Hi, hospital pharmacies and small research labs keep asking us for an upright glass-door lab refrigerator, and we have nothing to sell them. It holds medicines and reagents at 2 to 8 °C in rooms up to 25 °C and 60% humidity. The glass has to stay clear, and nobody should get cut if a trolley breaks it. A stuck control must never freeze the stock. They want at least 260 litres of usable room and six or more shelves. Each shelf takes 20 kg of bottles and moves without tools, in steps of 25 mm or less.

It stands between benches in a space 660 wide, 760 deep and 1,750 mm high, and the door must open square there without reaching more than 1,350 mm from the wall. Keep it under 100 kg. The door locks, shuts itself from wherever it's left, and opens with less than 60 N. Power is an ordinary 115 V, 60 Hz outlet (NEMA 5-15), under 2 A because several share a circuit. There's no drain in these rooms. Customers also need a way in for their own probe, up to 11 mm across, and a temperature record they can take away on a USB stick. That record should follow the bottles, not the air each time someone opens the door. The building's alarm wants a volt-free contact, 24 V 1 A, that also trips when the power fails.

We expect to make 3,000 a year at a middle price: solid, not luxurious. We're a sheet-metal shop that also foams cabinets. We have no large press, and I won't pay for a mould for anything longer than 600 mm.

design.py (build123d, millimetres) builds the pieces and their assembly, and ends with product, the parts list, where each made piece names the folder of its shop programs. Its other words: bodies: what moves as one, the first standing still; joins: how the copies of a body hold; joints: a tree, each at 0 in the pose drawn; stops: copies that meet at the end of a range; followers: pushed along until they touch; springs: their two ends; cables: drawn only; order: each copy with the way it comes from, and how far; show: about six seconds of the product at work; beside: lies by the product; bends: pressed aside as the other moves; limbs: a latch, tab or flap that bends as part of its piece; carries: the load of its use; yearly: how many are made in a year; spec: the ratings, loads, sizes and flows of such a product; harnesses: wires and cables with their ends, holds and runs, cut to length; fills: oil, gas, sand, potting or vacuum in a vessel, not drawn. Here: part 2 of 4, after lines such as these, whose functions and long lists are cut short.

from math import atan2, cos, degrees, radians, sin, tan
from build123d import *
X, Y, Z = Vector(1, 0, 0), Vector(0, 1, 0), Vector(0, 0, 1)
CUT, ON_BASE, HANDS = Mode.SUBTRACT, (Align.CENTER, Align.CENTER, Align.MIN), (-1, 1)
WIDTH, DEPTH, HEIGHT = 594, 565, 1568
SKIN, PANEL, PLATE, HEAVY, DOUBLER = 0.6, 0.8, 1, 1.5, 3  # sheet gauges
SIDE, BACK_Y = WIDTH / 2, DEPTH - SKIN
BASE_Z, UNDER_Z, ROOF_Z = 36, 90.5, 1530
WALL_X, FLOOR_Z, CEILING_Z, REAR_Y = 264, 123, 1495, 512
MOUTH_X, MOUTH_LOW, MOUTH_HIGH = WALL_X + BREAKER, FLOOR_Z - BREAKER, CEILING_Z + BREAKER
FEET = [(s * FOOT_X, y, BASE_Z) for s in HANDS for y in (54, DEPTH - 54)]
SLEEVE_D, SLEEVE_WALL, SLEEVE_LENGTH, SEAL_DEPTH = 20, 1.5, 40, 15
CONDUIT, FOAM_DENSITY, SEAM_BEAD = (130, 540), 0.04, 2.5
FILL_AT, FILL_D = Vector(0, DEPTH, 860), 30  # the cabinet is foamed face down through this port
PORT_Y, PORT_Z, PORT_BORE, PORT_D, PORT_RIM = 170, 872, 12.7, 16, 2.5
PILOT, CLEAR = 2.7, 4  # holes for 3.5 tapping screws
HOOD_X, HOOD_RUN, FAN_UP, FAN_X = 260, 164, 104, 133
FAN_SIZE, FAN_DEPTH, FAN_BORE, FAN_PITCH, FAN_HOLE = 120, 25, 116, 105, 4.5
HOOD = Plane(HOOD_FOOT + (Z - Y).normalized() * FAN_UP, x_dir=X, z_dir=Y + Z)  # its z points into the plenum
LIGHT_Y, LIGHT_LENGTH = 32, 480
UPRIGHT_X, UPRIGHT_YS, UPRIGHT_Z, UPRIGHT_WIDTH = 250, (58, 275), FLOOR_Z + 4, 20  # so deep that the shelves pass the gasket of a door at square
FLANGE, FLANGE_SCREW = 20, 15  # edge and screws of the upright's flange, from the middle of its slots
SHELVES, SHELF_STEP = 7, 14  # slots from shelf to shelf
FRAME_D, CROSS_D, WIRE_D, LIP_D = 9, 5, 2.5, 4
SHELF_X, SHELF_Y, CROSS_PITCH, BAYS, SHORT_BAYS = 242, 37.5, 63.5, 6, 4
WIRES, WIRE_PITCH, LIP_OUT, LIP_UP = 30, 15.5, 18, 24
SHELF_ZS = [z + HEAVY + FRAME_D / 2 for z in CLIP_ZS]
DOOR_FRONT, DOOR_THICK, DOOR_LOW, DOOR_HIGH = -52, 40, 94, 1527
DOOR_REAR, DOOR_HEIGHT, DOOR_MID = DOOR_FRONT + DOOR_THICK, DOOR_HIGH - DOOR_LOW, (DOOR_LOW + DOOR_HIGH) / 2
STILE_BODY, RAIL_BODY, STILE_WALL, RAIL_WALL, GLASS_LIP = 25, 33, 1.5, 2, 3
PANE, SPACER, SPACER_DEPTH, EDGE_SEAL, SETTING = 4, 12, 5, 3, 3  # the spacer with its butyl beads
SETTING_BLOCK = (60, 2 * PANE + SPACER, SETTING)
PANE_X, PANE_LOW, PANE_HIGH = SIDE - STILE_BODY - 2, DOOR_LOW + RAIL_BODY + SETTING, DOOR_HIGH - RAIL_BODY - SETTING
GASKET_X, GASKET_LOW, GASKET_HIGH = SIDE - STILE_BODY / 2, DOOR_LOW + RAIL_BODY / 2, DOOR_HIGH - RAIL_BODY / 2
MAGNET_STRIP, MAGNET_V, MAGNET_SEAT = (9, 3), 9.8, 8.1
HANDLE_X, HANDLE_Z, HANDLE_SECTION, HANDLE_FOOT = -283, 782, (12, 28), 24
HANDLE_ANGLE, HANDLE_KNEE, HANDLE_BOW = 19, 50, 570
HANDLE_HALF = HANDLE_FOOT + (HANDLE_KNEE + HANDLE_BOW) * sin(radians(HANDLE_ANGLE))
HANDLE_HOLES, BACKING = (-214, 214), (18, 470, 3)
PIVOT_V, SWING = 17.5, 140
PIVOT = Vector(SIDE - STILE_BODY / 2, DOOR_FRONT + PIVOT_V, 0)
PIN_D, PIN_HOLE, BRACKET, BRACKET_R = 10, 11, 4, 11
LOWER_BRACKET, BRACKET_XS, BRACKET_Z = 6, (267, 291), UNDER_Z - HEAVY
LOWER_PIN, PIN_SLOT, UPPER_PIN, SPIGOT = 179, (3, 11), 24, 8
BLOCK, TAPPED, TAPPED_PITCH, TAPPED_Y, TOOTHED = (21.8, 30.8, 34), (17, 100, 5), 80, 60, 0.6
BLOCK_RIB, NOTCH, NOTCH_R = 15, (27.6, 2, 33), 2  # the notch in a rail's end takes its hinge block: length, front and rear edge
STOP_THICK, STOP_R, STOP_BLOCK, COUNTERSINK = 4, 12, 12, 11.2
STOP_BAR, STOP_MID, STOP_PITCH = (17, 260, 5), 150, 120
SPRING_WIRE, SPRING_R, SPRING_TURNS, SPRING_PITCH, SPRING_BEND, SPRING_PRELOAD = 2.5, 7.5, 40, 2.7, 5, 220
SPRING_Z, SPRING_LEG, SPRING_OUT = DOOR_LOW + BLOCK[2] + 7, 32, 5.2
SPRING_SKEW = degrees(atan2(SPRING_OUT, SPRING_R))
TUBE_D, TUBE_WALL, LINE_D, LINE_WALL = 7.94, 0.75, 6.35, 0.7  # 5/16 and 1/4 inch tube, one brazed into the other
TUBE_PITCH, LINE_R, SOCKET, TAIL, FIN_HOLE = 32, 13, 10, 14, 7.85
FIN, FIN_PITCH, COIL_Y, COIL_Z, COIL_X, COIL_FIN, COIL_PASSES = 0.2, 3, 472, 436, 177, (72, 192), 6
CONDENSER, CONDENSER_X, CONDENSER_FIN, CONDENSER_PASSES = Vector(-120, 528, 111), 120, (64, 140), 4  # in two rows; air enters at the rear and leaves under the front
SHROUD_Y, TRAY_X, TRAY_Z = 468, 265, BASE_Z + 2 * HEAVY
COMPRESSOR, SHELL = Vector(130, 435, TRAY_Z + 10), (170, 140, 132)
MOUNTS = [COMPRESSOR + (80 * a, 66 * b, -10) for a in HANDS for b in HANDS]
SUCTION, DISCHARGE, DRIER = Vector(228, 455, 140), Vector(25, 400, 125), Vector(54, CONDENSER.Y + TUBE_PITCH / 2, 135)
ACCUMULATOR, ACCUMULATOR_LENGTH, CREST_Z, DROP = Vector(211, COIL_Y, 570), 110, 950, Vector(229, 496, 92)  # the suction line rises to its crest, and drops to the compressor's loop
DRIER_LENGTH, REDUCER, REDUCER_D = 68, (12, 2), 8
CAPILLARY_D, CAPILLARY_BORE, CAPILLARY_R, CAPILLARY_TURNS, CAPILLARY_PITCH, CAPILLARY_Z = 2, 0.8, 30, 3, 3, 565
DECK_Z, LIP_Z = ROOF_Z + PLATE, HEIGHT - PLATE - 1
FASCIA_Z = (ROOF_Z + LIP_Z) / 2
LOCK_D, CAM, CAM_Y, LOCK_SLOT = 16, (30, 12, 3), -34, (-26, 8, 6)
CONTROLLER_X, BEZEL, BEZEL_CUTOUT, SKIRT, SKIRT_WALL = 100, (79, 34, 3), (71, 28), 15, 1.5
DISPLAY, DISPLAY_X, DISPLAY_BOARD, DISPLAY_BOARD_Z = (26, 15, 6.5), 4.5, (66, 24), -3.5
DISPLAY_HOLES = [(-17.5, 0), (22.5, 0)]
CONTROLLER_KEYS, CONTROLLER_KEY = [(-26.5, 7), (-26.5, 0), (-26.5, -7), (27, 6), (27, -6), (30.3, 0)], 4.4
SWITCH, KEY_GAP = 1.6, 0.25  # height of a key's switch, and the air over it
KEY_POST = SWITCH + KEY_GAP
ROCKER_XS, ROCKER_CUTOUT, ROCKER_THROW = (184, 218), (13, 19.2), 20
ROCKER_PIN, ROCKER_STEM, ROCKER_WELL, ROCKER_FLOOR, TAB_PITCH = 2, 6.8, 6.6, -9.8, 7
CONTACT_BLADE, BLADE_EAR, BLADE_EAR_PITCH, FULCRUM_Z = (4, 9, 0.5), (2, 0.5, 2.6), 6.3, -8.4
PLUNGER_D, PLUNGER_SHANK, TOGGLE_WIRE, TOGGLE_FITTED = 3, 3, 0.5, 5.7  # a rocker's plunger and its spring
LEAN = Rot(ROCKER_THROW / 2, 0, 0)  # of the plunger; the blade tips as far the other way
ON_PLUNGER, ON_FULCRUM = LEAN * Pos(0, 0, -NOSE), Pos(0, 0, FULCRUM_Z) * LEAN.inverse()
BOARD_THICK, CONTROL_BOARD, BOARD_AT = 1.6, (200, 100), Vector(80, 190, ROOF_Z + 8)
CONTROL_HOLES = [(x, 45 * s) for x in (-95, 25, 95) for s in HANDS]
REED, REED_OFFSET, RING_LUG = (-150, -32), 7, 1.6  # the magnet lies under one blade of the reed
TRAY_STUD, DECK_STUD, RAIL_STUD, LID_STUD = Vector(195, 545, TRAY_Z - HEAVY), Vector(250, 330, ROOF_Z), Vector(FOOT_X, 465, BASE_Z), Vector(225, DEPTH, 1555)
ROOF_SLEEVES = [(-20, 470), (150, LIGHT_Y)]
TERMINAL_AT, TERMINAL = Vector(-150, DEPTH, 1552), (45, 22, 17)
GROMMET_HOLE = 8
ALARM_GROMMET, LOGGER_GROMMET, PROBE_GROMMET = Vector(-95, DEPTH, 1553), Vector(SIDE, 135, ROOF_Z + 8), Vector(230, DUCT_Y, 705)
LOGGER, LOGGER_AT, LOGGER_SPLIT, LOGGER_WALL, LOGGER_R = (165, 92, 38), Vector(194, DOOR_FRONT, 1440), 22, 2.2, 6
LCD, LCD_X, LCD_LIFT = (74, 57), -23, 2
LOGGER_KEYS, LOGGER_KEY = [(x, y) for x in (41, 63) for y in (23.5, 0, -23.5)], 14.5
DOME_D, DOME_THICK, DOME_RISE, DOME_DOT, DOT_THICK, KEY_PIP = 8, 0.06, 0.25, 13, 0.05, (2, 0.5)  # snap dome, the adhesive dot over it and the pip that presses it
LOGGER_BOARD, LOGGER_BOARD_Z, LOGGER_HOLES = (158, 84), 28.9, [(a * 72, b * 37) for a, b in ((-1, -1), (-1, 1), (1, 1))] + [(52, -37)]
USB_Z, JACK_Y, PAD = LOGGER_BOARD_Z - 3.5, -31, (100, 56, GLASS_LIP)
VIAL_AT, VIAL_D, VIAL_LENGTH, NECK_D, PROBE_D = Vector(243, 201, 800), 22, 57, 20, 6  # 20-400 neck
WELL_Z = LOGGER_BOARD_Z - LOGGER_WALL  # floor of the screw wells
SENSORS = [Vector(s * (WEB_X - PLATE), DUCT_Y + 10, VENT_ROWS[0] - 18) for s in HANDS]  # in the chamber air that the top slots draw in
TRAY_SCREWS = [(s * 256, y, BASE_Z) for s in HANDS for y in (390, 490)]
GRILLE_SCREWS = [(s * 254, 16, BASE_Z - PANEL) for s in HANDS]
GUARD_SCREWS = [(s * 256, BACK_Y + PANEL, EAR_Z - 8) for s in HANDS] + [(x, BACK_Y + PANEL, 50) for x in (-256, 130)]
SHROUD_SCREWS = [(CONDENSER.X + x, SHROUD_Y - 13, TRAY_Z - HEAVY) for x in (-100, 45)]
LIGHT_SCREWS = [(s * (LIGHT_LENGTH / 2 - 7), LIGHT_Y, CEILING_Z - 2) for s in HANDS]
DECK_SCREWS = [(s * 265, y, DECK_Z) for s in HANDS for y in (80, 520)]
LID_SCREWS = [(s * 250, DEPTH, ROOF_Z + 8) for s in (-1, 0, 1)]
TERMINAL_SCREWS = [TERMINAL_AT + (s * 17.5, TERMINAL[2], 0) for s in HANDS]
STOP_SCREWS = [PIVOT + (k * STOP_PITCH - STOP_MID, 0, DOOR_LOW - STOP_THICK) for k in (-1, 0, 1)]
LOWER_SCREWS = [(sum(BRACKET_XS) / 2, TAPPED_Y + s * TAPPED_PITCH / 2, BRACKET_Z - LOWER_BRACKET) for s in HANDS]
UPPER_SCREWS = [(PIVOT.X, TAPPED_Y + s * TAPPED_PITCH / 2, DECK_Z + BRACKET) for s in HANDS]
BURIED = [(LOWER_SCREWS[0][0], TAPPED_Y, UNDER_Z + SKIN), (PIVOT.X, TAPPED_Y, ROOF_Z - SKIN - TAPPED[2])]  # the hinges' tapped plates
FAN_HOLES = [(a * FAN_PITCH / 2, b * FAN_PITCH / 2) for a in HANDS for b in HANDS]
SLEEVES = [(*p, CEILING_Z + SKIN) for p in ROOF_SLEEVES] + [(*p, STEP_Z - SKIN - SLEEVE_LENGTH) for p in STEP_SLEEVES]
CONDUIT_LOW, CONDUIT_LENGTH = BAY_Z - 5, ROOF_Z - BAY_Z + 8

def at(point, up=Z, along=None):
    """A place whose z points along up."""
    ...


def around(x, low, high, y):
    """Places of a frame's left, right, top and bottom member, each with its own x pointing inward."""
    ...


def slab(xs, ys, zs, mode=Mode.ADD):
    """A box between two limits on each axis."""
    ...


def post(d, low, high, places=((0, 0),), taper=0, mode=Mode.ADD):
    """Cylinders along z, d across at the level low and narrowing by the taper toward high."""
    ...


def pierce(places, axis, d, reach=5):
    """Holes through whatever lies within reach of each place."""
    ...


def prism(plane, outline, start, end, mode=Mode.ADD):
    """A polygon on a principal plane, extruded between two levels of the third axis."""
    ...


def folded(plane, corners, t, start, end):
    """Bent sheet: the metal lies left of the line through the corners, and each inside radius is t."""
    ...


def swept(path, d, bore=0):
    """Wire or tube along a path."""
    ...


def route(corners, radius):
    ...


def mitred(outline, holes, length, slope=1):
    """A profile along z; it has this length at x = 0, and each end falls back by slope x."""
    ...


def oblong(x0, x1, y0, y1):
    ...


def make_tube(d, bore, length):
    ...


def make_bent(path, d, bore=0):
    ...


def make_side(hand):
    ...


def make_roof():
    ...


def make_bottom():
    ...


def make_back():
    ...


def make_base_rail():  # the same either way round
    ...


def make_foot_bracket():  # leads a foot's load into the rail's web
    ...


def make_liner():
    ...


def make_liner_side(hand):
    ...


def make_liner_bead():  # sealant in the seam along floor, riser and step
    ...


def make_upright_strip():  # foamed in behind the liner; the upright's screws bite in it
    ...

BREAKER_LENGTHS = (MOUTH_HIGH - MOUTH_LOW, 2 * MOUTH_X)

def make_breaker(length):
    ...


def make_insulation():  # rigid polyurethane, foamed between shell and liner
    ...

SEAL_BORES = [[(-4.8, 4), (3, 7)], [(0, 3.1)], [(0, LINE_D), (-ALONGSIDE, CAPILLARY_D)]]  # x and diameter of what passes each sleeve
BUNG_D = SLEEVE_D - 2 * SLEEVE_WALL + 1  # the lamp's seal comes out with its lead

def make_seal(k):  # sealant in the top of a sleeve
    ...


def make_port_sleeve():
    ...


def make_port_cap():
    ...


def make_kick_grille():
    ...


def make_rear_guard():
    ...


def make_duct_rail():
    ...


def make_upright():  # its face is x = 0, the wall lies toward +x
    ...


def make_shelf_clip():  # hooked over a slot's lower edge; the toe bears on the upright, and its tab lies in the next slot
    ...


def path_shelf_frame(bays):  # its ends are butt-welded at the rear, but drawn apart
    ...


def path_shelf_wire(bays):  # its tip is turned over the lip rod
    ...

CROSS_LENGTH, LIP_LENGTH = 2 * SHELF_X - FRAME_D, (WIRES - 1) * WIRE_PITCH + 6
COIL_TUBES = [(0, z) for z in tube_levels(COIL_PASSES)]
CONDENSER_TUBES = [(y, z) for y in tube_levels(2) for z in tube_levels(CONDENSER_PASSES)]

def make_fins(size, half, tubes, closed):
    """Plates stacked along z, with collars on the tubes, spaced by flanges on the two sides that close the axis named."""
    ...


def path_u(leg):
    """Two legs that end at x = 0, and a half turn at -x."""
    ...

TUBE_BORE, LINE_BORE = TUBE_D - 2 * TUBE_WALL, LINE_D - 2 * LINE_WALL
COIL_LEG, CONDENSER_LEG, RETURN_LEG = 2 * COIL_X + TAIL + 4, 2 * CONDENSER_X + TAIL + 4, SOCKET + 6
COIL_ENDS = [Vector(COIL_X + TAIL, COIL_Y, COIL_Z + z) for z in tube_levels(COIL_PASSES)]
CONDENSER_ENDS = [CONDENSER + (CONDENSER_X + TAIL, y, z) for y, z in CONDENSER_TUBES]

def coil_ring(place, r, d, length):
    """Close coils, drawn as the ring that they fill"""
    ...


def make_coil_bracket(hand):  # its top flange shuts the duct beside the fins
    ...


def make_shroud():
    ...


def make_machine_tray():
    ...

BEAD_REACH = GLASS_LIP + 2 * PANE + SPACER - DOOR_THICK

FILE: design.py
BEAD_SECTION = [(-3.4, 1.2), (-3.4, -1.55), (-4.25, -1.55), (-3.2, -4.5), (-2.2, -4.5), (-2.2, 0), (8.8, 0),
                (8.8, BEAD_REACH + 3), (5, BEAD_REACH + 0.8), (5, BEAD_REACH), (5.6, BEAD_REACH), (10, BEAD_REACH + 2.5), (10, 1.2)]  # its slanted lip springs on the glass
BEAD_LENGTHS = (DOOR_HEIGHT - 2 * RAIL_BODY, WIDTH - 2 * STILE_BODY - 2)
PANE_SIZE = (2 * PANE_X, PANE_HIGH - PANE_LOW)
SPACER_SECTION = oblong(0, SPACER_DEPTH, 0, SPACER), [oblong(1, SPACER_DEPTH - 1, 1, SPACER - 1)]
SPACER_LENGTHS = tuple(v - 2 * EDGE_SEAL for v in reversed(PANE_SIZE))
KEY_LEG = 20
DESICCANT = (SPACER_DEPTH - 2, SPACER - 2, SPACER_LENGTHS[0] - 2 * KEY_LEG)  # beads, drawn as the room that they fill
BREATHERS, BREATHER_D = [(SPACER_DEPTH, SPACER / 2, 150 * k) for k in range(-4, 5)], 0.8  # from the desiccant to the gap
GASKET_HALF = [(0.8, -4.6), (3.3, -1.55), (1.8, -1.55), (1.8, 0), (8, 0), (8, 1.2), (2, 4.3), (5.4, 7.4)]  # dart and bellows
GASKET_LIP = [(5.4, 8.2), (12, 12.1), (11.7, 12.6), (5.4, 8.9)]  # the magnet pulls its pocket onto the steel, and this lip onto the breaker
MAGNET_SECTION, MAGNET_POCKET = (oblong(-MAGNET_STRIP[0] / 2 - play, MAGNET_STRIP[0] / 2 + play, MAGNET_V - MAGNET_STRIP[1] / 2 - 1.5 * play, MAGNET_V + MAGNET_STRIP[1] / 2)
                                 for play in (0, 0.2))  # the strip slides in freely, is mitred with its gasket, and is shut in by the welded corners
GASKET_SECTION = (GASKET_HALF + GASKET_LIP + [(5.4, -DOOR_REAR), (-5.4, -DOOR_REAR)] + [(-u, v) for u, v in reversed(GASKET_HALF)],
                  [MAGNET_POCKET, [(7.3, 1), (1.2, 4.2), (4.5, 7.3), (-4.5, 7.3), (-1.2, 4.2), (-7.3, 1)]])
GASKET_LENGTHS = (GASKET_HIGH - GASKET_LOW, 2 * GASKET_X)


def make_pane():  # one of the two has a hard low-emissivity coating, which faces the gap
    with BuildPart() as pane:
        Box(*PANE_SIZE, PANE, align=ON_BASE)
    return pane.part


def make_long_spacer():  # it holds the desiccant
    with BuildPart() as spacer:
        add(mitred(*SPACER_SECTION, SPACER_LENGTHS[0]))
        pierce(BREATHERS, X, BREATHER_D, 2)
    return spacer.part


def make_edge_seal():  # sealant between the panes, behind the spacers
    with BuildPart() as seal:
        Box(*PANE_SIZE, SPACER, align=ON_BASE)
        Box(*reversed(SPACER_LENGTHS), SPACER, align=ON_BASE, mode=CUT)
    return seal.part


def path_handle():
    with BuildLine() as line:
        run = Line((-HANDLE_SECTION[0] / 2, -HANDLE_HALF), (-HANDLE_SECTION[0] / 2, HANDLE_FOOT - HANDLE_HALF))
        for radius, angle in ((HANDLE_KNEE, HANDLE_ANGLE), (HANDLE_BOW, -2 * HANDLE_ANGLE), (HANDLE_KNEE, HANDLE_ANGLE)):
            run = JernArc(run @ 1, run % 1, radius, angle)
        Line(run @ 1, run @ 1 + Y * HANDLE_FOOT)
    return Plane.YZ * line.wire()


HANDLE_DRILL, HANDLE_THREAD = 9.2, 8


def make_handle():
    with BuildPart() as handle:
        with BuildSketch(Plane(path_handle() @ 0, x_dir=Y, z_dir=Z)):
            RectangleRounded(*HANDLE_SECTION, 2)
        sweep(path=path_handle())
        pierce([(0, 0, z) for z in HANDLE_HOLES], Y, 5, HANDLE_THREAD)  # M5
        pierce([(0, 0, z) for z in HANDLE_HOLES], Y, 4.2, HANDLE_DRILL)
    return handle.part


def make_handle_backing():  # inside the stile
    with BuildPart() as backing:
        Box(*BACKING, align=ON_BASE)
        post(5.5, 0, BACKING[2], [(0, z) for z in HANDLE_HOLES], mode=CUT)
    return backing.part


def hinge_block_cores():
    with BuildSketch() as cores:
        with GridLocations(0, 21, 1, 2):
            RectangleRounded(3.2, 6.4, 0.8)  # takes the closer's leg
        with GridLocations(12.4, 20, 2, 2):
            RectangleRounded(5.4, 6.8, 1)
        with GridLocations(22, 0, 2, 1):
            RectangleRounded(7, 9, 1)
    return cores.sketch


def make_hinge_block():
    with BuildPart() as block:
        with BuildSketch():
            RectangleRounded(*BLOCK[:2], 1)
        extrude(amount=BLOCK[2], taper=0.5)
        with BuildSketch(), Locations((1.5 - BLOCK_RIB / 2 - 3, 0)), GridLocations(0, 20, 1, 2):
            Rectangle(BLOCK_RIB - 3, 2.4)
        extrude(amount=RAIL_BODY - RAIL_WALL, taper=0.5)  # ribs that seat on the rail's inner wall
        extrude(hinge_block_cores().moved(Pos(0, 0, BLOCK[2])), BLOCK[2], dir=-Z, taper=0.5, mode=CUT)
        with BuildSketch(), Locations((-BLOCK_RIB / 2, 0)):
            RectangleRounded(BLOCK_RIB, BLOCK[1], NOTCH_R)
        extrude(amount=RAIL_WALL)  # fills the notch
        post(PIN_D + 0.3, 0, BLOCK[2], taper=-0.5, mode=CUT)
    return block.part


def path_closer():
    """The leg down into the hinge block, and the leg across the pin's slot; the coils are left-handed, so opening winds them up."""
    r, b, top = SPRING_R, SPRING_OUT, SPRING_TURNS * SPRING_PITCH
    arm = top + 2 * SPRING_BEND + 2
    inward = Vector(-r, b).normalized()
    return (route([(r, b, -SPRING_LEG), (r, b, 0), (r, 0, 0)], SPRING_BEND),
            route([(r, 0, top), (r, -b, top), (r, -b, arm), inward * PIN_D / 2 + Z * arm], SPRING_BEND))


def make_closer():
    with BuildPart() as spring:
        coil_ring(Pos(), SPRING_R, SPRING_WIRE, SPRING_TURNS * SPRING_PITCH)
        for leg in path_closer():
            swept(leg, SPRING_WIRE)
    return spring.part


def make_lower_bracket():
    with BuildPart() as bracket:
        slab(BRACKET_XS, (PIVOT.Y, TAPPED_Y + TAPPED[1] / 2), (BRACKET_Z - LOWER_BRACKET, BRACKET_Z))
        fillet(bracket.edges().filter_by(Axis.Z), 3)
        post(2 * BRACKET_R, BRACKET_Z - LOWER_BRACKET, BRACKET_Z, [PIVOT])
        pierce([PIVOT + Z * BRACKET_Z], Z, PIN_D + 0.1, 10)
        pierce(LOWER_SCREWS, Z, 5.5, 10)
    return bracket.part


def make_upper_bracket():
    with BuildPart() as bracket:
        with BuildSketch(Plane.XY.offset(DECK_Z)):
            SlotCenterPoint((PIVOT.X, (PIVOT.Y + UPPER_SCREWS[1][1]) / 2), PIVOT, 2 * BRACKET_R)
        extrude(amount=BRACKET)
        pierce([PIVOT + Z * DECK_Z], Z, SPIGOT + 0.1)
        pierce(UPPER_SCREWS, Z, 5.5)
    return bracket.part


def make_lower_pin():
    with BuildPart() as pin:
        post(PIN_D, 0, LOWER_PIN)
        slab((-PIN_D, PIN_D), (-PIN_SLOT[0] / 2, PIN_SLOT[0] / 2), (LOWER_PIN - PIN_SLOT[1], LOWER_PIN), CUT)
    return pin.part


def make_upper_pin():
    with BuildPart() as pin:
        post(PIN_D, -UPPER_PIN, 0)
        chamfer(pin.edges().sort_by(Axis.Z)[0], 1)
        post(SPIGOT, 0, BRACKET)
    return pin.part


TAPPED_HOLES, STOP_HOLES = [(0, s * TAPPED_PITCH / 2) for s in HANDS], [(0, k * STOP_PITCH) for k in (-1, 0, 1)]


def make_tapped_plate(size, holes):
    with BuildPart() as plate:
        with BuildSketch():
            RectangleRounded(*size[:2], 2)
            with Locations(*holes):
                Circle(2.5, mode=CUT)  # M5
        extrude(amount=size[2])
    return plate.part


def make_stop_plate():  # carries the door on its washer; its right edge meets the stop block, and its long arm eases that load into the rail
    end = -STOP_MID - STOP_BAR[1] / 2
    with BuildPart() as plate:
        with BuildSketch() as outline:
            Polygon((end, -10), (-40, 1 - PIVOT_V), (STOP_R, 1 - PIVOT_V), (STOP_R, STOP_R), (end, STOP_R), align=None)
            fillet(outline.vertices().sort_by(Axis((0, 0, 0), (1, 1, 0)))[-1], STOP_R)
            Circle(PIN_D / 2 + 0.2, mode=CUT)
        extrude(amount=STOP_THICK)
        with Locations(*[at((p.X - PIVOT.X, 0, 0), -Z) for p in STOP_SCREWS]):
            CounterSinkHole(5.5 / 2, COUNTERSINK / 2, counter_sink_angle=90)
    return plate.part


# ---- Control top
def make_deck():
    front = Plane.XZ.offset(-DOOR_FRONT)
    with BuildPart() as deck:
        folded(Plane.YZ, [(DOOR_FRONT + 12, LIP_Z), (DOOR_FRONT, LIP_Z), (DOOR_FRONT, ROOF_Z), (DEPTH - PLATE, ROOF_Z), (DEPTH - PLATE, ROOF_Z + 14)], PLATE, 1.6 - SIDE, SIDE - 1.6)
        with BuildSketch(front):
            with Locations((0, FASCIA_Z)):
                Circle(LOCK_D / 2 + 0.1)
                Rectangle(LOCK_D - 1.8, 2 * LOCK_D, mode=Mode.INTERSECT)  # double-D for the lock's barrel
            with Locations((CONTROLLER_X, FASCIA_Z)):
                Rectangle(*BEZEL_CUTOUT)
            with Locations(*[(x, FASCIA_Z) for x in ROCKER_XS]):
                Rectangle(*ROCKER_CUTOUT)
        extrude(amount=-PLATE, mode=CUT)
        prism(Plane.XY, oblong(*LOCK_SLOT[:2], CAM_Y - 2, CAM_Y + 2), ROOF_Z, DECK_Z, CUT)
        pierce([(*p, ROOF_Z) for p in (*ROOF_SLEEVES, CONDUIT)], Z, SLEEVE_D + 1)
        pierce([PIVOT + Z * ROOF_Z, (*REED, ROOF_Z)], Z, PIN_HOLE)
        pierce(DECK_SCREWS + [DECK_STUD], Z, CLEAR)
        pierce(UPPER_SCREWS, Z, 5.5, 8)
        pierce([BOARD_AT + p for p in CONTROL_HOLES], Z, 4.2, 10)
        pierce(LID_SCREWS, Y, PILOT)
    return deck.part


def make_lid():  # it laps over the fascia's lip on a foam tape, so that spills run off
    with BuildPart() as lid:
        folded(Plane.XZ, [(SIDE, ROOF_Z), (SIDE, HEIGHT), (-SIDE, HEIGHT), (-SIDE, ROOF_Z)], PLATE, DOOR_FRONT, DEPTH - 2.5)
        folded(Plane.YZ, [(DEPTH, ROOF_Z), (DEPTH, HEIGHT), (DOOR_FRONT, HEIGHT)], PLATE, 2.5 - SIDE, SIDE - 2.5)
        pierce(LID_SCREWS + [LID_STUD], Y, CLEAR)
        pierce(TERMINAL_SCREWS, Y, PILOT, 20)
        with BuildSketch(Plane.XZ.offset(-DEPTH)), Locations((BOARD_AT.X, FASCIA_Z + 5)), GridLocations(8, 0, 24, 1):
            SlotOverall(16, 4, rotation=90)  # let out the buzzer's sound and the supply's heat
        extrude(amount=PLATE, mode=CUT)
        pierce([ALARM_GROMMET], Y, GROMMET_HOLE)
        pierce([LOGGER_GROMMET], X, GROMMET_HOLE)
        slab((SIDE - 2, SIDE), (LOGGER_GROMMET.Y - 3, LOGGER_GROMMET.Y + 3), (ROOF_Z, LOGGER_GROMMET.Z), CUT)  # the grommet slips out with its cable
    return lid.part


def make_lid_rib():  # under the lid; the front one's tongue hooks under the fascia's lip
    tongue = LIP_Z - HEIGHT
    with BuildPart() as rib:
        folded(Plane.YZ, [(62, 0), (50, 0), (50, -11), (25, -11), (25, tongue), (0, tongue)], PLATE, 7 - SIDE, SIDE - 7)
    return rib.part


def make_lock_cam():
    with BuildPart() as cam:
        with BuildSketch():
            SlotCenterPoint((CAM[1] / 4 - CAM[0] / 2, 0), (0, 0), CAM[1])
            Circle(7.5)
            Rectangle(6.2, 6.2, mode=CUT)
        extrude(amount=CAM[2])
    return cam.part


SKIRT_IN = [v - 0.4 - 2 * SKIRT_WALL for v in BEZEL_CUTOUT]


def bezel_room():
    with BuildPart() as room:
        with BuildSketch(Plane.XY.offset(1)):
            RectangleRounded(*SKIRT_IN, 0.8)
        extrude(amount=SKIRT + 1, dir=-Z, taper=-0.5)
        fillet(room.faces().sort_by(Axis.Z)[-1].edges(), SKIRT_WALL / 2)
    return room.part


def make_bezel():  # the fascia's face is z = 0
    end = BEZEL_CUTOUT[0] / 2
    with BuildPart() as bezel:
        with BuildSketch():
            RectangleRounded(*BEZEL[:2], 1)
        extrude(amount=BEZEL[2], taper=2)
        with BuildSketch():
            RectangleRounded(*[v + 2 * SKIRT_WALL for v in SKIRT_IN], 1.5)
        extrude(amount=SKIRT, dir=-Z, taper=0.5)
        for s in HANDS:  # snap arms
            slab((s * (end - 2), s * (end + 1)), (-5, 5), (2.5 - SKIRT, 0), CUT)
            prism(Plane.XZ, [(s * x, z) for x, z in ((end - 2, 2 - SKIRT), (end - 0.4, 2 - SKIRT), (end + 0.8, -2.3), (end + 0.8, -1.35), (end - 2, -1.35))], -3.8, 3.8)
        add(bezel_room(), mode=CUT)
        post(4.6, 1, DISPLAY_BOARD_Z, DISPLAY_HOLES, taper=1)
        post(1.7, DISPLAY_BOARD_Z, 2.1, DISPLAY_HOLES, mode=CUT)
        post(CONTROLLER_KEY + 0.5, 1, BEZEL[2], CONTROLLER_KEYS, mode=CUT)
        prism(Plane.XY, oblong(DISPLAY_X - DISPLAY[0] / 2 - 0.2, DISPLAY_X + DISPLAY[0] / 2 + 0.2, -DISPLAY[1] / 2 - 0.2, DISPLAY[1] / 2 + 0.2), 1, BEZEL[2], CUT)
    return bezel.part


def make_controller_keypad():
    (w, h), z = DISPLAY_BOARD, DISPLAY_BOARD_Z
    with BuildPart() as pad:
        slab((-w / 2, w / 2), (-h / 2, h / 2), (0, 1))
        chamfer(pad.edges().filter_by(Axis.X).group_by(Axis.Z)[-1], 0.4)  # clears the bezel's inside radius
        for s in HANDS:
            slab((-w / 2, w / 2), (s * (h / 2 - 1.4), s * h / 2), (z, 0))
        post(CONTROLLER_KEY, 1, BEZEL[2] + 1.2, CONTROLLER_KEYS, taper=1)
        post(2.5, 0, z + KEY_POST, CONTROLLER_KEYS, taper=1)
        slab((-21, DISPLAY_X + DISPLAY[0] / 2 + 0.5), (-8, 8), (0, 1), CUT)
        post(5, 0, 1, DISPLAY_HOLES, mode=CUT)
    return pad.part


def make_board(size, holes, d):
    with BuildPart() as board:
        Box(*size, BOARD_THICK, align=ON_BASE)
        post(d, 0, BOARD_THICK, holes, mode=CUT)
    return board.part


# ---- Logger; z = 0 is its back
def logger_half(end, wall=0):
    """From the seam to the front or the back, less a wall."""
    with BuildPart() as half:
        with BuildSketch(Plane.XY.offset(LOGGER_SPLIT)):
            RectangleRounded(LOGGER[0] - 2 * wall, LOGGER[1] - 2 * wall, LOGGER_R - wall)
        way = 1 if end else -1
        extrude(amount=abs(end - LOGGER_SPLIT) - wall, dir=Z * way, taper=1)
        fillet(half.faces().sort_by(Axis.Z)[-1 if end else 0].edges(), 3 - wall)
    return half.part


FACE_Z, BOARD_TOP = LOGGER[2] - LOGGER_WALL, LOGGER_BOARD_Z + BOARD_THICK


def logger_notches(reach=0):
    """For the USB drive and the lead, through the wall and so far beyond it; their sides lean 4 degrees."""
    with BuildPart() as notches:
        for plane, middle, half, wall in ((Plane.XZ, 0, 7, LOGGER[1] / 2), (Plane.YZ, JACK_Y, 6, LOGGER[0] / 2)):
            mouth = half + 0.5
            prism(plane, [(middle - mouth, LOGGER_SPLIT), (middle + mouth, LOGGER_SPLIT), (middle + half, LOGGER_BOARD_Z), (middle - half, LOGGER_BOARD_Z)], wall - 3, wall + reach)
    return notches.part


def make_logger_front():
    with BuildPart() as front:
        add(logger_half(LOGGER[2]))
        add(logger_half(LOGGER[2], LOGGER_WALL), mode=CUT)
        post(6, FACE_Z, BOARD_TOP, LOGGER_HOLES, taper=1)
        post(2.3, BOARD_TOP, FACE_Z + 1, LOGGER_HOLES, mode=CUT)
        with BuildSketch(Plane.XY.offset(FACE_Z)):
            with Locations((LCD_X, 0)):
                RectangleRounded(*LCD, 1.5)
            with Locations(*LOGGER_KEYS):
                RectangleRounded(LOGGER_KEY + 0.6, LOGGER_KEY + 0.6, 2.8)
        extrude(amount=LOGGER_WALL, mode=CUT)
        add(logger_notches(), mode=CUT)
    return front.part


def make_logger_back():
    with BuildPart() as back:
        add(logger_half(0))
        add(logger_half(0, LOGGER_WALL), mode=CUT)
        post(10, 1, LOGGER_BOARD_Z, LOGGER_HOLES, taper=1)
        post(7, 0, WELL_Z, LOGGER_HOLES, taper=1, mode=CUT)
        post(3.3, 0, LOGGER_BOARD_Z, LOGGER_HOLES, mode=CUT)
    return back.part


def make_logger_board():
    with BuildPart() as board:
        add(make_board(LOGGER_BOARD, LOGGER_HOLES, 3.2))
        post(2.3, 0, BOARD_THICK, [(s * 6.57, LOGGER_BOARD[1] / 2 - 9.29) for s in HANDS], mode=CUT)  # for the USB socket's lugs
    return board.part


def make_logger_keypad():
    x, tip = sum(p[0] for p in LOGGER_KEYS) / len(LOGGER_KEYS), BOARD_TOP + DOME_RISE + DOME_THICK + DOT_THICK + KEY_GAP
    with BuildPart() as pad:
        slab((x - 21, x + 21), (-33, 33), (FACE_Z - 1, FACE_Z))
        for s in HANDS:
            slab((x + s * 19.5, x + s * 21), (-33, 33), (BOARD_TOP, FACE_Z - 1))
        with BuildSketch(Plane.XY.offset(FACE_Z)), Locations(*LOGGER_KEYS):
            RectangleRounded(LOGGER_KEY, LOGGER_KEY, 2.5)
        extrude(amount=LOGGER_WALL + 1.5, taper=2)
        fillet(pad.edges().group_by(Axis.Z)[-1], 0.8)
        post(4, FACE_Z - 1, tip + KEY_PIP[1], LOGGER_KEYS, taper=2)
        post(KEY_PIP[0], tip + KEY_PIP[1], tip, LOGGER_KEYS, taper=2)
    return pad.part


def crown(lift, mode=Mode.ADD):
    """The room under a snap dome, raised by lift."""
    with BuildSketch(Plane.XZ) as section:
        with BuildLine():
            Polyline((0, DOME_RISE + lift), (0, 0), (DOME_D / 2, 0), *[(DOME_D / 2, lift)] * (lift > 0))
            TangentArc((0, DOME_RISE + lift), (DOME_D / 2, lift), tangent=(1, 0))
        make_face()
    revolve(section.sketch, Axis.Z, mode=mode)


def make_key_dome():  # its rim stands on the board's ring pad, and its middle snaps through onto the centre pad
    with BuildPart() as dome:
        crown(DOME_THICK)
        crown(0, CUT)
    return dome.part


def make_retaining_dot():  # sticks a dome to the board
    with BuildPart() as dot:
        post(DOME_DOT, 0, DOT_THICK)
        post(DOME_D + 0.6, 0, DOME_THICK + DOT_THICK)
        crown(DOME_THICK + DOT_THICK)
        crown(DOME_THICK, CUT)
        post(DOME_D + 0.4, 0, DOME_THICK, mode=CUT)
    return dot.part


# ---- Bought parts
def make_block(x, y, z):
    with BuildPart() as block:
        Box(x, y, z, align=ON_BASE)
    return block.part


def make_screw(d, length, head, height, point=0):
    """Pan head with a cross recess; a tapping screw has a point."""
    with BuildPart() as screw:
        post(head, 0, height)
        fillet(screw.edges().sort_by(Axis.Z)[-1], height / 2)
        post(d, point - length, 0)
        if point:
            post(d, point - length, -length, taper=26.5)
        with Locations((0, 0, height)):
            for angle in (0, 90):
                Box(d * 0.9, d * 0.2, height, rotation=(0, 0, angle), mode=CUT)
    return screw.part


def make_nut(d, flats, height):
    with BuildPart() as nut:
        with BuildSketch():
            RegularPolygon(flats / 2, 6, major_radius=False, rotation=30)
            Circle(d / 2, mode=CUT)
        extrude(amount=height)
    return nut.part


def make_bolt(d, length, flats, height):
    with BuildPart() as bolt:
        add(make_nut(d, flats, height))
        post(d, -length, height)
    return bolt.part

def make_countersunk(d, length):
    with BuildPart() as screw:
        Cone(d / 2, COUNTERSINK / 2, (COUNTERSINK - d) / 2, align=(Align.CENTER, Align.CENTER, Align.MAX))
        post(d, -length, 0)
        add(Pos(0, 0, -2) * make_bolt(1, 0, 3, 2), mode=CUT)
    return screw.part


def make_stack(bore, *steps):
    """Round steps (diameter, from, to) on one bore."""
    with BuildPart() as stack:
        for step in steps:
            post(*step)
        if bore:
            post(bore, -100, 100, mode=CUT)
    return stack.part


def make_grommet(sheet, bore):
    return make_stack(bore, (12, 0, 2), (GROMMET_HOLE, -sheet, 0), (GROMMET_HOLE + 1.2, -sheet - 1.5, -sheet))


def make_fan_frame():
    with BuildPart() as frame:
        with BuildSketch():
            RectangleRounded(FAN_SIZE, FAN_SIZE, 6)
            Circle(FAN_BORE / 2, mode=CUT)
            with Locations(*FAN_HOLES):
                Circle(4.3 / 2, mode=CUT)
        extrude(amount=FAN_DEPTH)
        post(42, FAN_DEPTH - 3, FAN_DEPTH)
        with Locations((0, 0, FAN_DEPTH - 3)):
            for angle in (45, -45):
                Box(FAN_BORE + 4, 4, 3, rotation=(0, 0, angle), align=ON_BASE)
        post(8, 8, FAN_DEPTH)
    return frame.part


def make_fan_rotor():
    with BuildPart() as rotor:
        with Locations((0, 0, 11.5)), PolarLocations(37, 7):
            Box(38, 28, 1.2, rotation=(-35, 0, 0))
        post(FAN_BORE - 4, 2, 21, mode=Mode.INTERSECT)
        post(44, 2, 21)
        post(8.1, 7.95, 21, mode=CUT)
    return rotor.part


TERMINAL_BOX = (-35, 35), (60, 96), (36, 92)


def make_compressor():  # hermetic, with feet, terminal box and three stubs
    stubs = [(SUCTION - COMPRESSOR, TUBE_D), (DISCHARGE - COMPRESSOR, LINE_D)]
    with BuildPart() as compressor:
        with Locations((0, 0, 1)):
            Box(*SHELL, align=ON_BASE)
        fillet(compressor.edges(), 52)
        with BuildSketch():
            RectangleRounded(186, 158, 12)
            with Locations(*[(p.X - COMPRESSOR.X, p.Y - COMPRESSOR.Y) for p in MOUNTS]):
                Circle(7, mode=CUT)
        extrude(amount=2)
        slab(*TERMINAL_BOX)
        for p, d in stubs:
            swept(route([p, p - Z * 30, (p.X / 2, p.Y, p.Z - 30)], 12), d + 1.8)
            post(d + 0.1, p.Z - SOCKET - 4, p.Z, [(p.X, p.Y)], mode=CUT)
        swept(route([(60, -25, 70), (100, -25, 70), (115, -25, 95)], 12), LINE_D)  # charging stub, sealed
    return compressor.part


def make_drier():
    with BuildPart() as drier:
        post(19, 10, DRIER_LENGTH - 10)
        chamfer(drier.edges().filter_by(GeomType.CIRCLE), 5)
        post(8, 0, 10)
        post(5, DRIER_LENGTH - 10, DRIER_LENGTH)
        post(LINE_D + 0.1, 0, DRIER_LENGTH - 14, mode=CUT)
        post(CAPILLARY_D + 0.1, 0, DRIER_LENGTH, mode=CUT)
    return drier.part


def make_accumulator():  # holds back the liquid that the coil has not boiled
    with BuildPart() as accumulator:
        post(25, SOCKET, ACCUMULATOR_LENGTH - SOCKET)
        chamfer(accumulator.edges().filter_by(GeomType.CIRCLE), 7)
        post(8, 0, ACCUMULATOR_LENGTH)
        post(23, SOCKET + 7, ACCUMULATOR_LENGTH - SOCKET - 7, mode=CUT)
        post(LINE_D + 0.1, 0, ACCUMULATOR_LENGTH, mode=CUT)
    return accumulator.part


def make_corner_key():  # in the spacers' corner
    inner, half = SPACER_DEPTH - 1, SPACER / 2 - 0.97  # 0.06 tight
    with BuildPart() as key:
        prism(Plane.XZ, [(1, 1), (KEY_LEG, 1), (KEY_LEG, inner), (inner, inner), (inner, KEY_LEG), (1, KEY_LEG)], -half, half)
    return key.part


LOCK_LENGTH = CAM_Y - CAM[2] / 2 - DOOR_FRONT


def make_lock_barrel():
    with BuildPart() as barrel:
        post(LOCK_D, 0.2 - LOCK_LENGTH, 0)
        Box(LOCK_D - 2, 50, 50, mode=Mode.INTERSECT)
        with BuildSketch():
            SlotOverall(30, 19)
        extrude(amount=3)
        fillet(barrel.faces().sort_by(Axis.Z)[-1].edges(), 2)
        post(11.1, -LOCK_LENGTH, 3, mode=CUT)
        post(13.1, 1, 3, mode=CUT)
    return barrel.part


def make_lock_plug():
    with BuildPart() as plug:
        post(13, 1, 3.5)
        post(11, -LOCK_LENGTH, 1)
        slab((-3, 3), (-3, 3), (-LOCK_LENGTH - CAM[2] + 0.1, 0))
        slab((-3.8, 3.8), (-1, 1), (-8, 4), CUT)
        post(4, -LOCK_LENGTH - CAM[2], -LOCK_LENGTH + 7, mode=CUT)
    return plug.part


def make_rocker_body():
    w, h = (v / 2 - 0.1 for v in ROCKER_CUTOUT)
    slot_x, slot_y = (v / 2 + 0.15 for v in CONTACT_BLADE[:2])
    near, far = TAB_PITCH / 2 - 0.4, TAB_PITCH / 2 + 0.4
    with BuildPart() as body:
        slab((-7.5, 7.5), (-10.5, 10.5), (0, 2))
        slab((-w, w), (-h, h), (-11, 0))
        prism(Plane.YZ, [(-h, -7), (h, -7), (h + 0.6, -PLATE), (-h - 0.6, -PLATE)], -3, 3)
        for s in HANDS:
            slab((-2.4, 2.4), (s * near, s * far), (-17, -11))
        slab((-5.1, 5.1), (-8.5, 8.5), (-5, 2), CUT)
        pierce([(0, 0, 0)], X, ROCKER_PIN + 0.1, 6)
        slab((-5.1, 5.1), (-ROCKER_WELL / 2, ROCKER_WELL / 2), (FULCRUM_Z, 0), CUT)  # its walls stop the paddle's stem
        slab((-slot_x, slot_x), (-slot_y, slot_y), (ROCKER_FLOOR, 0), CUT)
        prism(Plane.YZ, [(-0.6, ROCKER_FLOOR), (0.6, ROCKER_FLOOR), (0, FULCRUM_Z)], -slot_x, slot_x)
        for s in HANDS:  # the lower tab carries the fulcrum and the blade's rest, the upper one the fixed contact
            prism(Plane.YZ, [(s * near, ROCKER_FLOOR), (s * far, ROCKER_FLOOR), *[(s * y, FULCRUM_Z - y * tan(radians(ROCKER_THROW / 2))) for y in (far, near)]], -1, 1)
    return body.part


def make_rocker_paddle():
    with BuildPart() as paddle:
        prism(Plane.YZ, [(-7.3, -1), (0, -4), (7.3, 1), (6.5, 5.2), (0, 3), (-7.3, 2.4)], -5.05, 5.05)
        with BuildSketch(Plane.YZ.rotated(LEAN.orientation)):  # stem, pivots and the plunger's bore
            Trapezoid(ROCKER_WELL / cos(radians(ROCKER_THROW / 2)), ROCKER_STEM, 90 - ROCKER_THROW / 2, rotation=180, align=(Align.CENTER, Align.MIN))
        extrude(amount=5.05, both=True)
        Cylinder(ROCKER_PIN / 2, 11.2, rotation=(0, 90, 0))
        with Locations(ON_PLUNGER * Pos(0, 0, PLUNGER_SHANK + TOGGLE_FITTED)):
            Cylinder(PLUNGER_D / 2 + 0.05, 10, align=(Align.CENTER, Align.CENTER, Align.MAX), mode=CUT)
    return paddle.part


def make_rocker_plunger():  # its greased nose rides over the fulcrum and tips the contact blade
    with BuildPart() as plunger:
        post(PLUNGER_D, 0, PLUNGER_SHANK)
        Sphere(PLUNGER_D / 2, arc_size2=0, align=None)
    return plunger.part


def make_contact_blade():  # if its contact sticks, the paddle's stem pushes it over by an ear
    with BuildPart() as blade:
        Box(*CONTACT_BLADE, align=ON_BASE)
        with GridLocations(0, BLADE_EAR_PITCH, 1, 2):
            Box(*BLADE_EAR, align=ON_BASE)
    return blade.part


def make_terminal_block():  # three-pole barrier strip
    with BuildPart() as block:
        Box(*TERMINAL[:2], TERMINAL[2] - 2, align=ON_BASE)
        with Locations((0, 0, 8)), GridLocations(8.8, 13, 3, 2):
            Box(7, 11, 10, align=ON_BASE, mode=CUT)
        with Locations((0, 0, 8)), GridLocations(36, 15, 2, 2):
            Box(5, 4, 10, align=ON_BASE, mode=CUT)
        post(5.5, 8, 11, [p.position for p in GridLocations(8.8, 11, 3, 2)])
        post(CLEAR, 0, 20, [(p.X - TERMINAL_AT.X, 0) for p in TERMINAL_SCREWS], mode=CUT)
    return block.part


def make_terminal_cover():
    with BuildPart() as cover:
        Box(*TERMINAL[:2], 2, align=ON_BASE)
        with BuildSketch(Plane.XY.offset(2)), GridLocations(0, 7, 1, 2):
            SlotOverall(21, 1.6)
        extrude(amount=0.4)
        post(CLEAR, 0, 2, [(p.X - TERMINAL_AT.X, 0) for p in TERMINAL_SCREWS], mode=CUT)
    return cover.part


def make_light():
    with BuildPart() as light:
        slab((-LIGHT_LENGTH / 2 + 14, LIGHT_LENGTH / 2 - 14), (-12, 12), (-9, 0))
        fillet(light.edges().filter_by(Axis.X).group_by(Axis.Z)[0], 6)
        slab((-LIGHT_LENGTH / 2, LIGHT_LENGTH / 2), (-7, 7), (-2, 0))
        post(CLEAR, -2, 0, [(p[0], 0) for p in LIGHT_SCREWS], mode=CUT)
    return light.part


def make_air_sensor():
    with BuildPart() as sensor:
        slab((-4.5, 4.5), (-4.5, 12), (0, 1))
        with Locations(at((0, 18, 3), Y)):
            Cylinder(3, 22)
        post(CLEAR, 0, 1, mode=CUT)
    return sensor.part


def make_lcd():  # it stands on its pin header and a foot, clear of the solder joints under it
    with BuildPart() as lcd:
        with Locations((0, 0, LCD_LIFT)):
            Box(LCD[0] + 5, LCD[1] + 5, FACE_Z - BOARD_TOP - LCD_LIFT, align=ON_BASE)
            Box(LCD[0] - 1, LCD[1] - 1, LOGGER[2] - 1 - BOARD_TOP - LCD_LIFT, align=ON_BASE)
        with GridLocations(LCD[0] - 4, 0, 2, 1):
            Box(2.5, 20, LCD_LIFT, align=ON_BASE)
    return lcd.part


def make_usb_socket():  # USB-A; its mouth is y = 0
    with BuildPart() as socket:
        slab((-6.6, 6.6), (-14, 0), (-2.9, 3.5))
        slab((-6.05, 6.05), (-12, 0), (-2.3, 2.3), CUT)
    return socket.part


USB_PIVOT = 30


def make_usb_drive():
    with BuildPart() as drive:
        slab((-9.5, 9.5), (3.5, 45), (-4, 4))
        fillet(drive.edges().filter_by(Axis.Z).group_by(Axis.Y)[-1], 4)
        slab((-6, 6), (-12, 3.5), (-2.25, 2.25))  # USB-A
        post(9, -5, 5, [(0, USB_PIVOT)])
    return drive.part


def make_usb_swivel():
    with BuildPart() as swivel:
        post(19, -4.8, 4.8)
        slab((-43, 0), (-8, 8), (-4.8, 4.8))
        slab((-42.2, 10), (-10, 10), (-4, 4), CUT)
        post(9, -5, 5, mode=CUT)
    return swivel.part


def make_cable_clip():
    with BuildPart() as clip:
        slab((-7, 7), (-7, 7), (0, 1.2))
        slab((-3, 3), (-3, 3), (0, 6))
        pierce([(0, 0, 3)], Y, 3, 3)
    return clip.part


def make_mains_plug():  # NEMA 5-15P
    with BuildPart() as plug:
        slab((-20, 20), (-14, 14), (-11, 11))
        fillet(plug.edges().filter_by(Axis.X), 6)
        for s in HANDS:
            slab((-36, -20), (s * 5.6, s * 7.1), (0, 6.4))
        with Locations(at((-30, 0, -6.5), X)):
            Cylinder(2.4, 21)
    return plug.part


# ---- Places
DOOR_FRAME = around(SIDE, DOOR_LOW, DOOR_HIGH, DOOR_FRONT)
BREAKERS = around(MOUTH_X, MOUTH_LOW, MOUTH_HIGH, 0)
BEADS = around(SIDE - STILE_BODY, DOOR_LOW + RAIL_BODY, DOOR_HIGH - RAIL_BODY, DOOR_REAR)
GAP_Y = DOOR_FRONT + GLASS_LIP + PANE
SPACERS = around(PANE_X - EDGE_SEAL, PANE_LOW + EDGE_SEAL, PANE_HIGH - EDGE_SEAL, GAP_Y)
SPACER_CORNERS = [at((a * (PANE_X - EDGE_SEAL), GAP_Y + SPACER / 2, DOOR_MID + b * SPACER_LENGTHS[0] / 2), Z * -b, X * -a) for a in HANDS for b in HANDS]
GASKETS = around(GASKET_X, GASKET_LOW, GASKET_HIGH, DOOR_REAR)
CLOSER = Pos(PIVOT + Z * SPRING_Z) * Rot(0, 0, -90 - SPRING_SKEW)
FANS = [HOOD.location * Pos(s * FAN_X, 0, PANEL) for s in HANDS] + [at((CONDENSER.X, SHROUD_Y, CONDENSER.Z), -Y, X)]
OUTWARD = Pos(0, 0, FAN_DEPTH) * Rot(180, 0, 0)  # the chamber's fans blow out through the hood
ON_RAILS = [at(p, X * -s, Y * -s) for p, s in zip(SENSORS, HANDS)]
SHELF_PLACES = [Pos(0, SHELF_Y, z) for z in SHELF_ZS]
WIRE_PLACES = [Pos((k - (WIRES - 1) / 2) * WIRE_PITCH, 0) for k in range(WIRES)]
SHELF_BAYS = [SHORT_BAYS] + [BAYS] * (SHELVES - 1)
UPRIGHTS = [Pos(s * UPRIGHT_X, y) * Rot(0, 0, 90 - 90 * s) for s in HANDS for y in UPRIGHT_YS]
PORTS = [at((SIDE, PORT_Y, PORT_Z), X), at((WALL_X, PORT_Y, PORT_Z), -X)]
LOCK, CONTROLLER, *ROCKERS = (at((x, DOOR_FRONT, FASCIA_Z), -Y, X) for x in (0, CONTROLLER_X, *ROCKER_XS))
ON_LOGGER, ON_VIAL, ON_TERMINAL = at(LOGGER_AT, -Y, X), at(VIAL_AT, -Y, X), at(TERMINAL_AT, Y, X)
PLUNGERS, DOMES = [p * ON_PLUNGER for p in ROCKERS], [ON_LOGGER * Pos(*p, BOARD_TOP) for p in LOGGER_KEYS]
USB = ON_LOGGER * Pos(0, LOGGER[1] / 2 - 3, USB_Z)
PROBE_TIP, PROBE_LENGTH = 15, 105
SLEEVE_TOPS = [Vector(p) + Z * SLEEVE_LENGTH for p in SLEEVES]
HINGE_SCREWS = [at(p, -Z) for p in LOWER_SCREWS] + [at(p) for p in UPPER_SCREWS]
HANDLE_SCREWS = [at((HANDLE_X, DOOR_FRONT + 2 + BACKING[2], HANDLE_Z + z), Y) for z in HANDLE_HOLES]
CABLE_CLIP = Plane((SIDE, 75, 1500), x_dir=-Y, z_dir=X)


def turned_over(z):
    """The left-hand place of a piece that is alike above and below the level z."""
    return Pos(0, 0, 2 * z) * Rot(0, 180, 0)


if __name__ == "__main__":
    screw, terminal_screw = (make_screw(3.5, length, 6.6, 2.9, 2.8) for length in (9.5, 25))
    m5x12, m5x25, m4x35, m4_lock_nut = make_screw(5, 12, 9.5, 3.7), make_screw(5, 25, 9.5, 3.7), make_screw(4, 35, 8, 3.1), make_nut(4, 7, 5)
    hinge_bolt, stop_screw, foot_bracket = make_bolt(5, 16, 8, 3.5), make_countersunk(5, 12), make_foot_bracket()
    m3x6, logger_screw, display_screw = make_screw(3, 6, 5.6, 2.4), make_screw(2.9, 9.5, 5.5, 2.4, 2.3), make_screw(2.2, 6.5, 4.2, 1.8, 1.7)
    base_rail, duct_rail, tapped_plate, upright_strip = make_base_rail(), make_duct_rail(), make_tapped_plate(TAPPED, TAPPED_HOLES), make_upright_strip()
    liner_bead, corner_key, desiccant, lid_rib, air_sensor = make_liner_bead(), make_corner_key(), make_block(*DESICCANT), make_lid_rib(), make_air_sensor()
    breakers, sleeve = [make_breaker(n) for n in BREAKER_LENGTHS], make_tube(SLEEVE_D, SLEEVE_D - 2 * SLEEVE_WALL, SLEEVE_LENGTH)
    foot, weld_nut, lock_nut = make_stack(0, (34, 0, 10), (17, 10, 16), (10, 16, 56)), make_nut(10, 17, 8), make_nut(10, 16, 5)
    port_sleeve, port_cap, upright, clip = make_port_sleeve(), make_port_cap(), make_upright(), make_shelf_clip()
    frame, wire = make_bent(path_shelf_frame(BAYS), FRAME_D), make_bent(path_shelf_wire(BAYS), WIRE_D)
    short_wire, cross_rod, lip_rod = make_bent(path_shelf_wire(SHORT_BAYS), WIRE_D), make_tube(CROSS_D, 0, CROSS_LENGTH), make_tube(LIP_D, 0, LIP_LENGTH)
    coil_hairpin, condenser_hairpin = (make_bent(path_u(leg), TUBE_D, TUBE_BORE) for leg in (COIL_LEG, CONDENSER_LEG))
    return_bend, fan_frame, fan_rotor = make_bent(path_u(RETURN_LEG), LINE_D, LINE_BORE), make_fan_frame(), make_fan_rotor()
    mount, mount_washer, clinch_nut = make_stack(5.2, (24, 0, 10), (14, 10, 12), (16, 12, 17)), make_tube(15, 5.3, 1.2), make_stack(5, (8.7, 0, 2), (6.4, -0.9, 0))
    beads, spacers = [mitred(BEAD_SECTION, [], n) for n in BEAD_LENGTHS], [make_long_spacer(), mitred(*SPACER_SECTION, SPACER_LENGTHS[1])]
    gaskets, strips = [mitred(*GASKET_SECTION, n) for n in GASKET_LENGTHS], [mitred(MAGNET_SECTION, [], n - 0.4) for n in GASKET_LENGTHS]
    pane, setting_block, hinge_block, washer = make_pane(), make_block(*SETTING_BLOCK), make_hinge_block(), make_tube(10, 5.3, TOOTHED)
    rocker, paddle, standoff = make_rocker_body(), make_rocker_paddle(), make_tube(4.2, 3, BOARD_AT.Z - ROOF_Z)
    plunger, toggle_spring, contact_blade = make_rocker_plunger(), make_tube(PLUNGER_D, PLUNGER_D - 2 * TOGGLE_WIRE, TOGGLE_FITTED), make_contact_blade()
    key_dome, dome_dot = make_key_dome(), make_retaining_dot()
    stud, toothed_washer, earth_nut, grommet = make_tube(4, 0, 12), make_tube(8, 4.3, 0.5), make_nut(4, 7, 3.2), make_grommet(PLATE, 4.4)
    assembly = Compound(children=[
        Pos() * make_side(-1),  # Left side-1
        Pos() * make_side(1),  # Right side-1
        Pos() * make_roof(),  # Roof-1
        Pos() * make_bottom(),  # Bottom-1
        Pos() * make_back(),  # Back-1
        at(FILL_AT, Y) * make_stack(0, (FILL_D + 4, 0, 1), (FILL_D, -SKIN, 0), (FILL_D + 1, -SKIN - 2, -SKIN)),  # Fill plug-1
        *[p * base_rail for p in (Pos(0, DEPTH) * Rot(0, 0, 180), Pos())],  # Base rail
        *[at((x, y, z + HEAVY), Z, X * x) * foot_bracket for x, y, z in FEET],  # Foot bracket
        *[Pos(x, y, z + HEAVY + DOUBLER) * weld_nut for x, y, z in FEET],  # Weld nut
        *[Pos(x, y) * foot for x, y, _ in FEET],  # Foot
        *[Pos(x, y, z - 5) * lock_nut for x, y, z in FEET],  # Foot nut
        *[Pos(p) * tapped_plate for p in BURIED],  # Tapped plate
        Pos() * make_liner(),  # Liner-1
        Pos() * make_liner_side(-1),  # Left liner-1
        Pos() * make_liner_side(1),  # Right liner-1
        *[p * Pos(WALL_X + SKIN - UPRIGHT_X, FLANGE_SCREW) * upright_strip for p in UPRIGHTS],  # Upright strip
        *[Pos(s * (WALL_X - SEAM_BEAD / 2), 0) * liner_bead for s in HANDS],  # Liner bead
        *[p * breakers[0] for p in BREAKERS[:2]],  # Long breaker
        *[p * breakers[1] for p in BREAKERS[2:]],  # Short breaker
        *[Pos(p) * sleeve for p in SLEEVES],  # Wall sleeve
        Pos(*CONDUIT, CONDUIT_LOW) * make_tube(SLEEVE_D, SLEEVE_D - 2 * SLEEVE_WALL, CONDUIT_LENGTH),  # Conduit-1
        *[p * port_sleeve for p in PORTS],  # Port sleeve
        *[p * Pos(0, 0, PORT_RIM) * port_cap for p in PORTS],  # Port cap
        Pos() * make_insulation(),  # Insulation-1
        Pos(SLEEVE_TOPS[0]) * make_seal(0),  # Cable seal-1
        at(SLEEVE_TOPS[1], -Z) * make_tube(BUNG_D, SEAL_BORES[1][0][1], SEAL_DEPTH),  # Lamp seal-1
        Pos(SLEEVE_TOPS[2]) * make_seal(2),  # Suction seal-1
        Pos() * make_kick_grille(),  # Kick grille-1
        *[at(p, -Z) * screw for p in GRILLE_SCREWS],  # Grille screw
        Pos() * make_rear_guard(),  # Rear guard-1
        *[at(p, Y) * screw for p in GUARD_SCREWS],  # Guard screw

        Pos() * make_machine_tray(),  # Machine tray-1
        *[at(p, -Z) * screw for p in TRAY_SCREWS],  # Tray screw
        *[at(p - Z * HEAVY, -Z) * clinch_nut for p in MOUNTS],  # Clinch nut
        Pos(COMPRESSOR) * make_compressor(),  # Compressor-1
        *[Pos(p) * mount for p in MOUNTS],  # Compressor mount
        *[Pos(p + Z * 17) * mount_washer for p in MOUNTS],  # Mount washer
        *[Pos(p + Z * 18.2) * washer for p in MOUNTS],  # Mount lock washer
        *[Pos(p + Z * (18.2 + TOOTHED)) * m5x25 for p in MOUNTS],  # Mount screw
        Pos() * make_shroud(),  # Shroud-1
        *[at(p, -Z) * screw for p in SHROUD_SCREWS],  # Shroud screw
        at(CONDENSER - X * (CONDENSER_X + FIN / 2), X, Y) * make_fins(CONDENSER_FIN, CONDENSER_X, CONDENSER_TUBES, "y"),  # Condenser fins-1
        *[Pos(p + Z * TUBE_PITCH / 2) * condenser_hairpin for p in CONDENSER_ENDS[::2]],  # Condenser hairpin
        at((-COIL_X - FIN / 2, COIL_Y, COIL_Z), X, Y) * make_fins(COIL_FIN, COIL_X, COIL_TUBES, "x"),  # Evaporator fins-1
        *[Pos(p + Z * TUBE_PITCH / 2) * coil_hairpin for p in COIL_ENDS[::2]],  # Evaporator hairpin
        *[Pos(p + (-SOCKET, 0, TUBE_PITCH / 2)) * Rot(0, 0, 180) * return_bend for p in (*COIL_ENDS[1:4:2], *CONDENSER_ENDS[1::CONDENSER_PASSES])],  # Return bend
        Pos(CONDENSER_ENDS[0] + (-SOCKET, TUBE_PITCH / 2, 0)) * Rot(90, 0, 180) * return_bend,  # Return bend-5
        Pos() * make_coil_bracket(-1),  # Left coil bracket-1
        Pos() * make_coil_bracket(1),  # Coil bracket-1
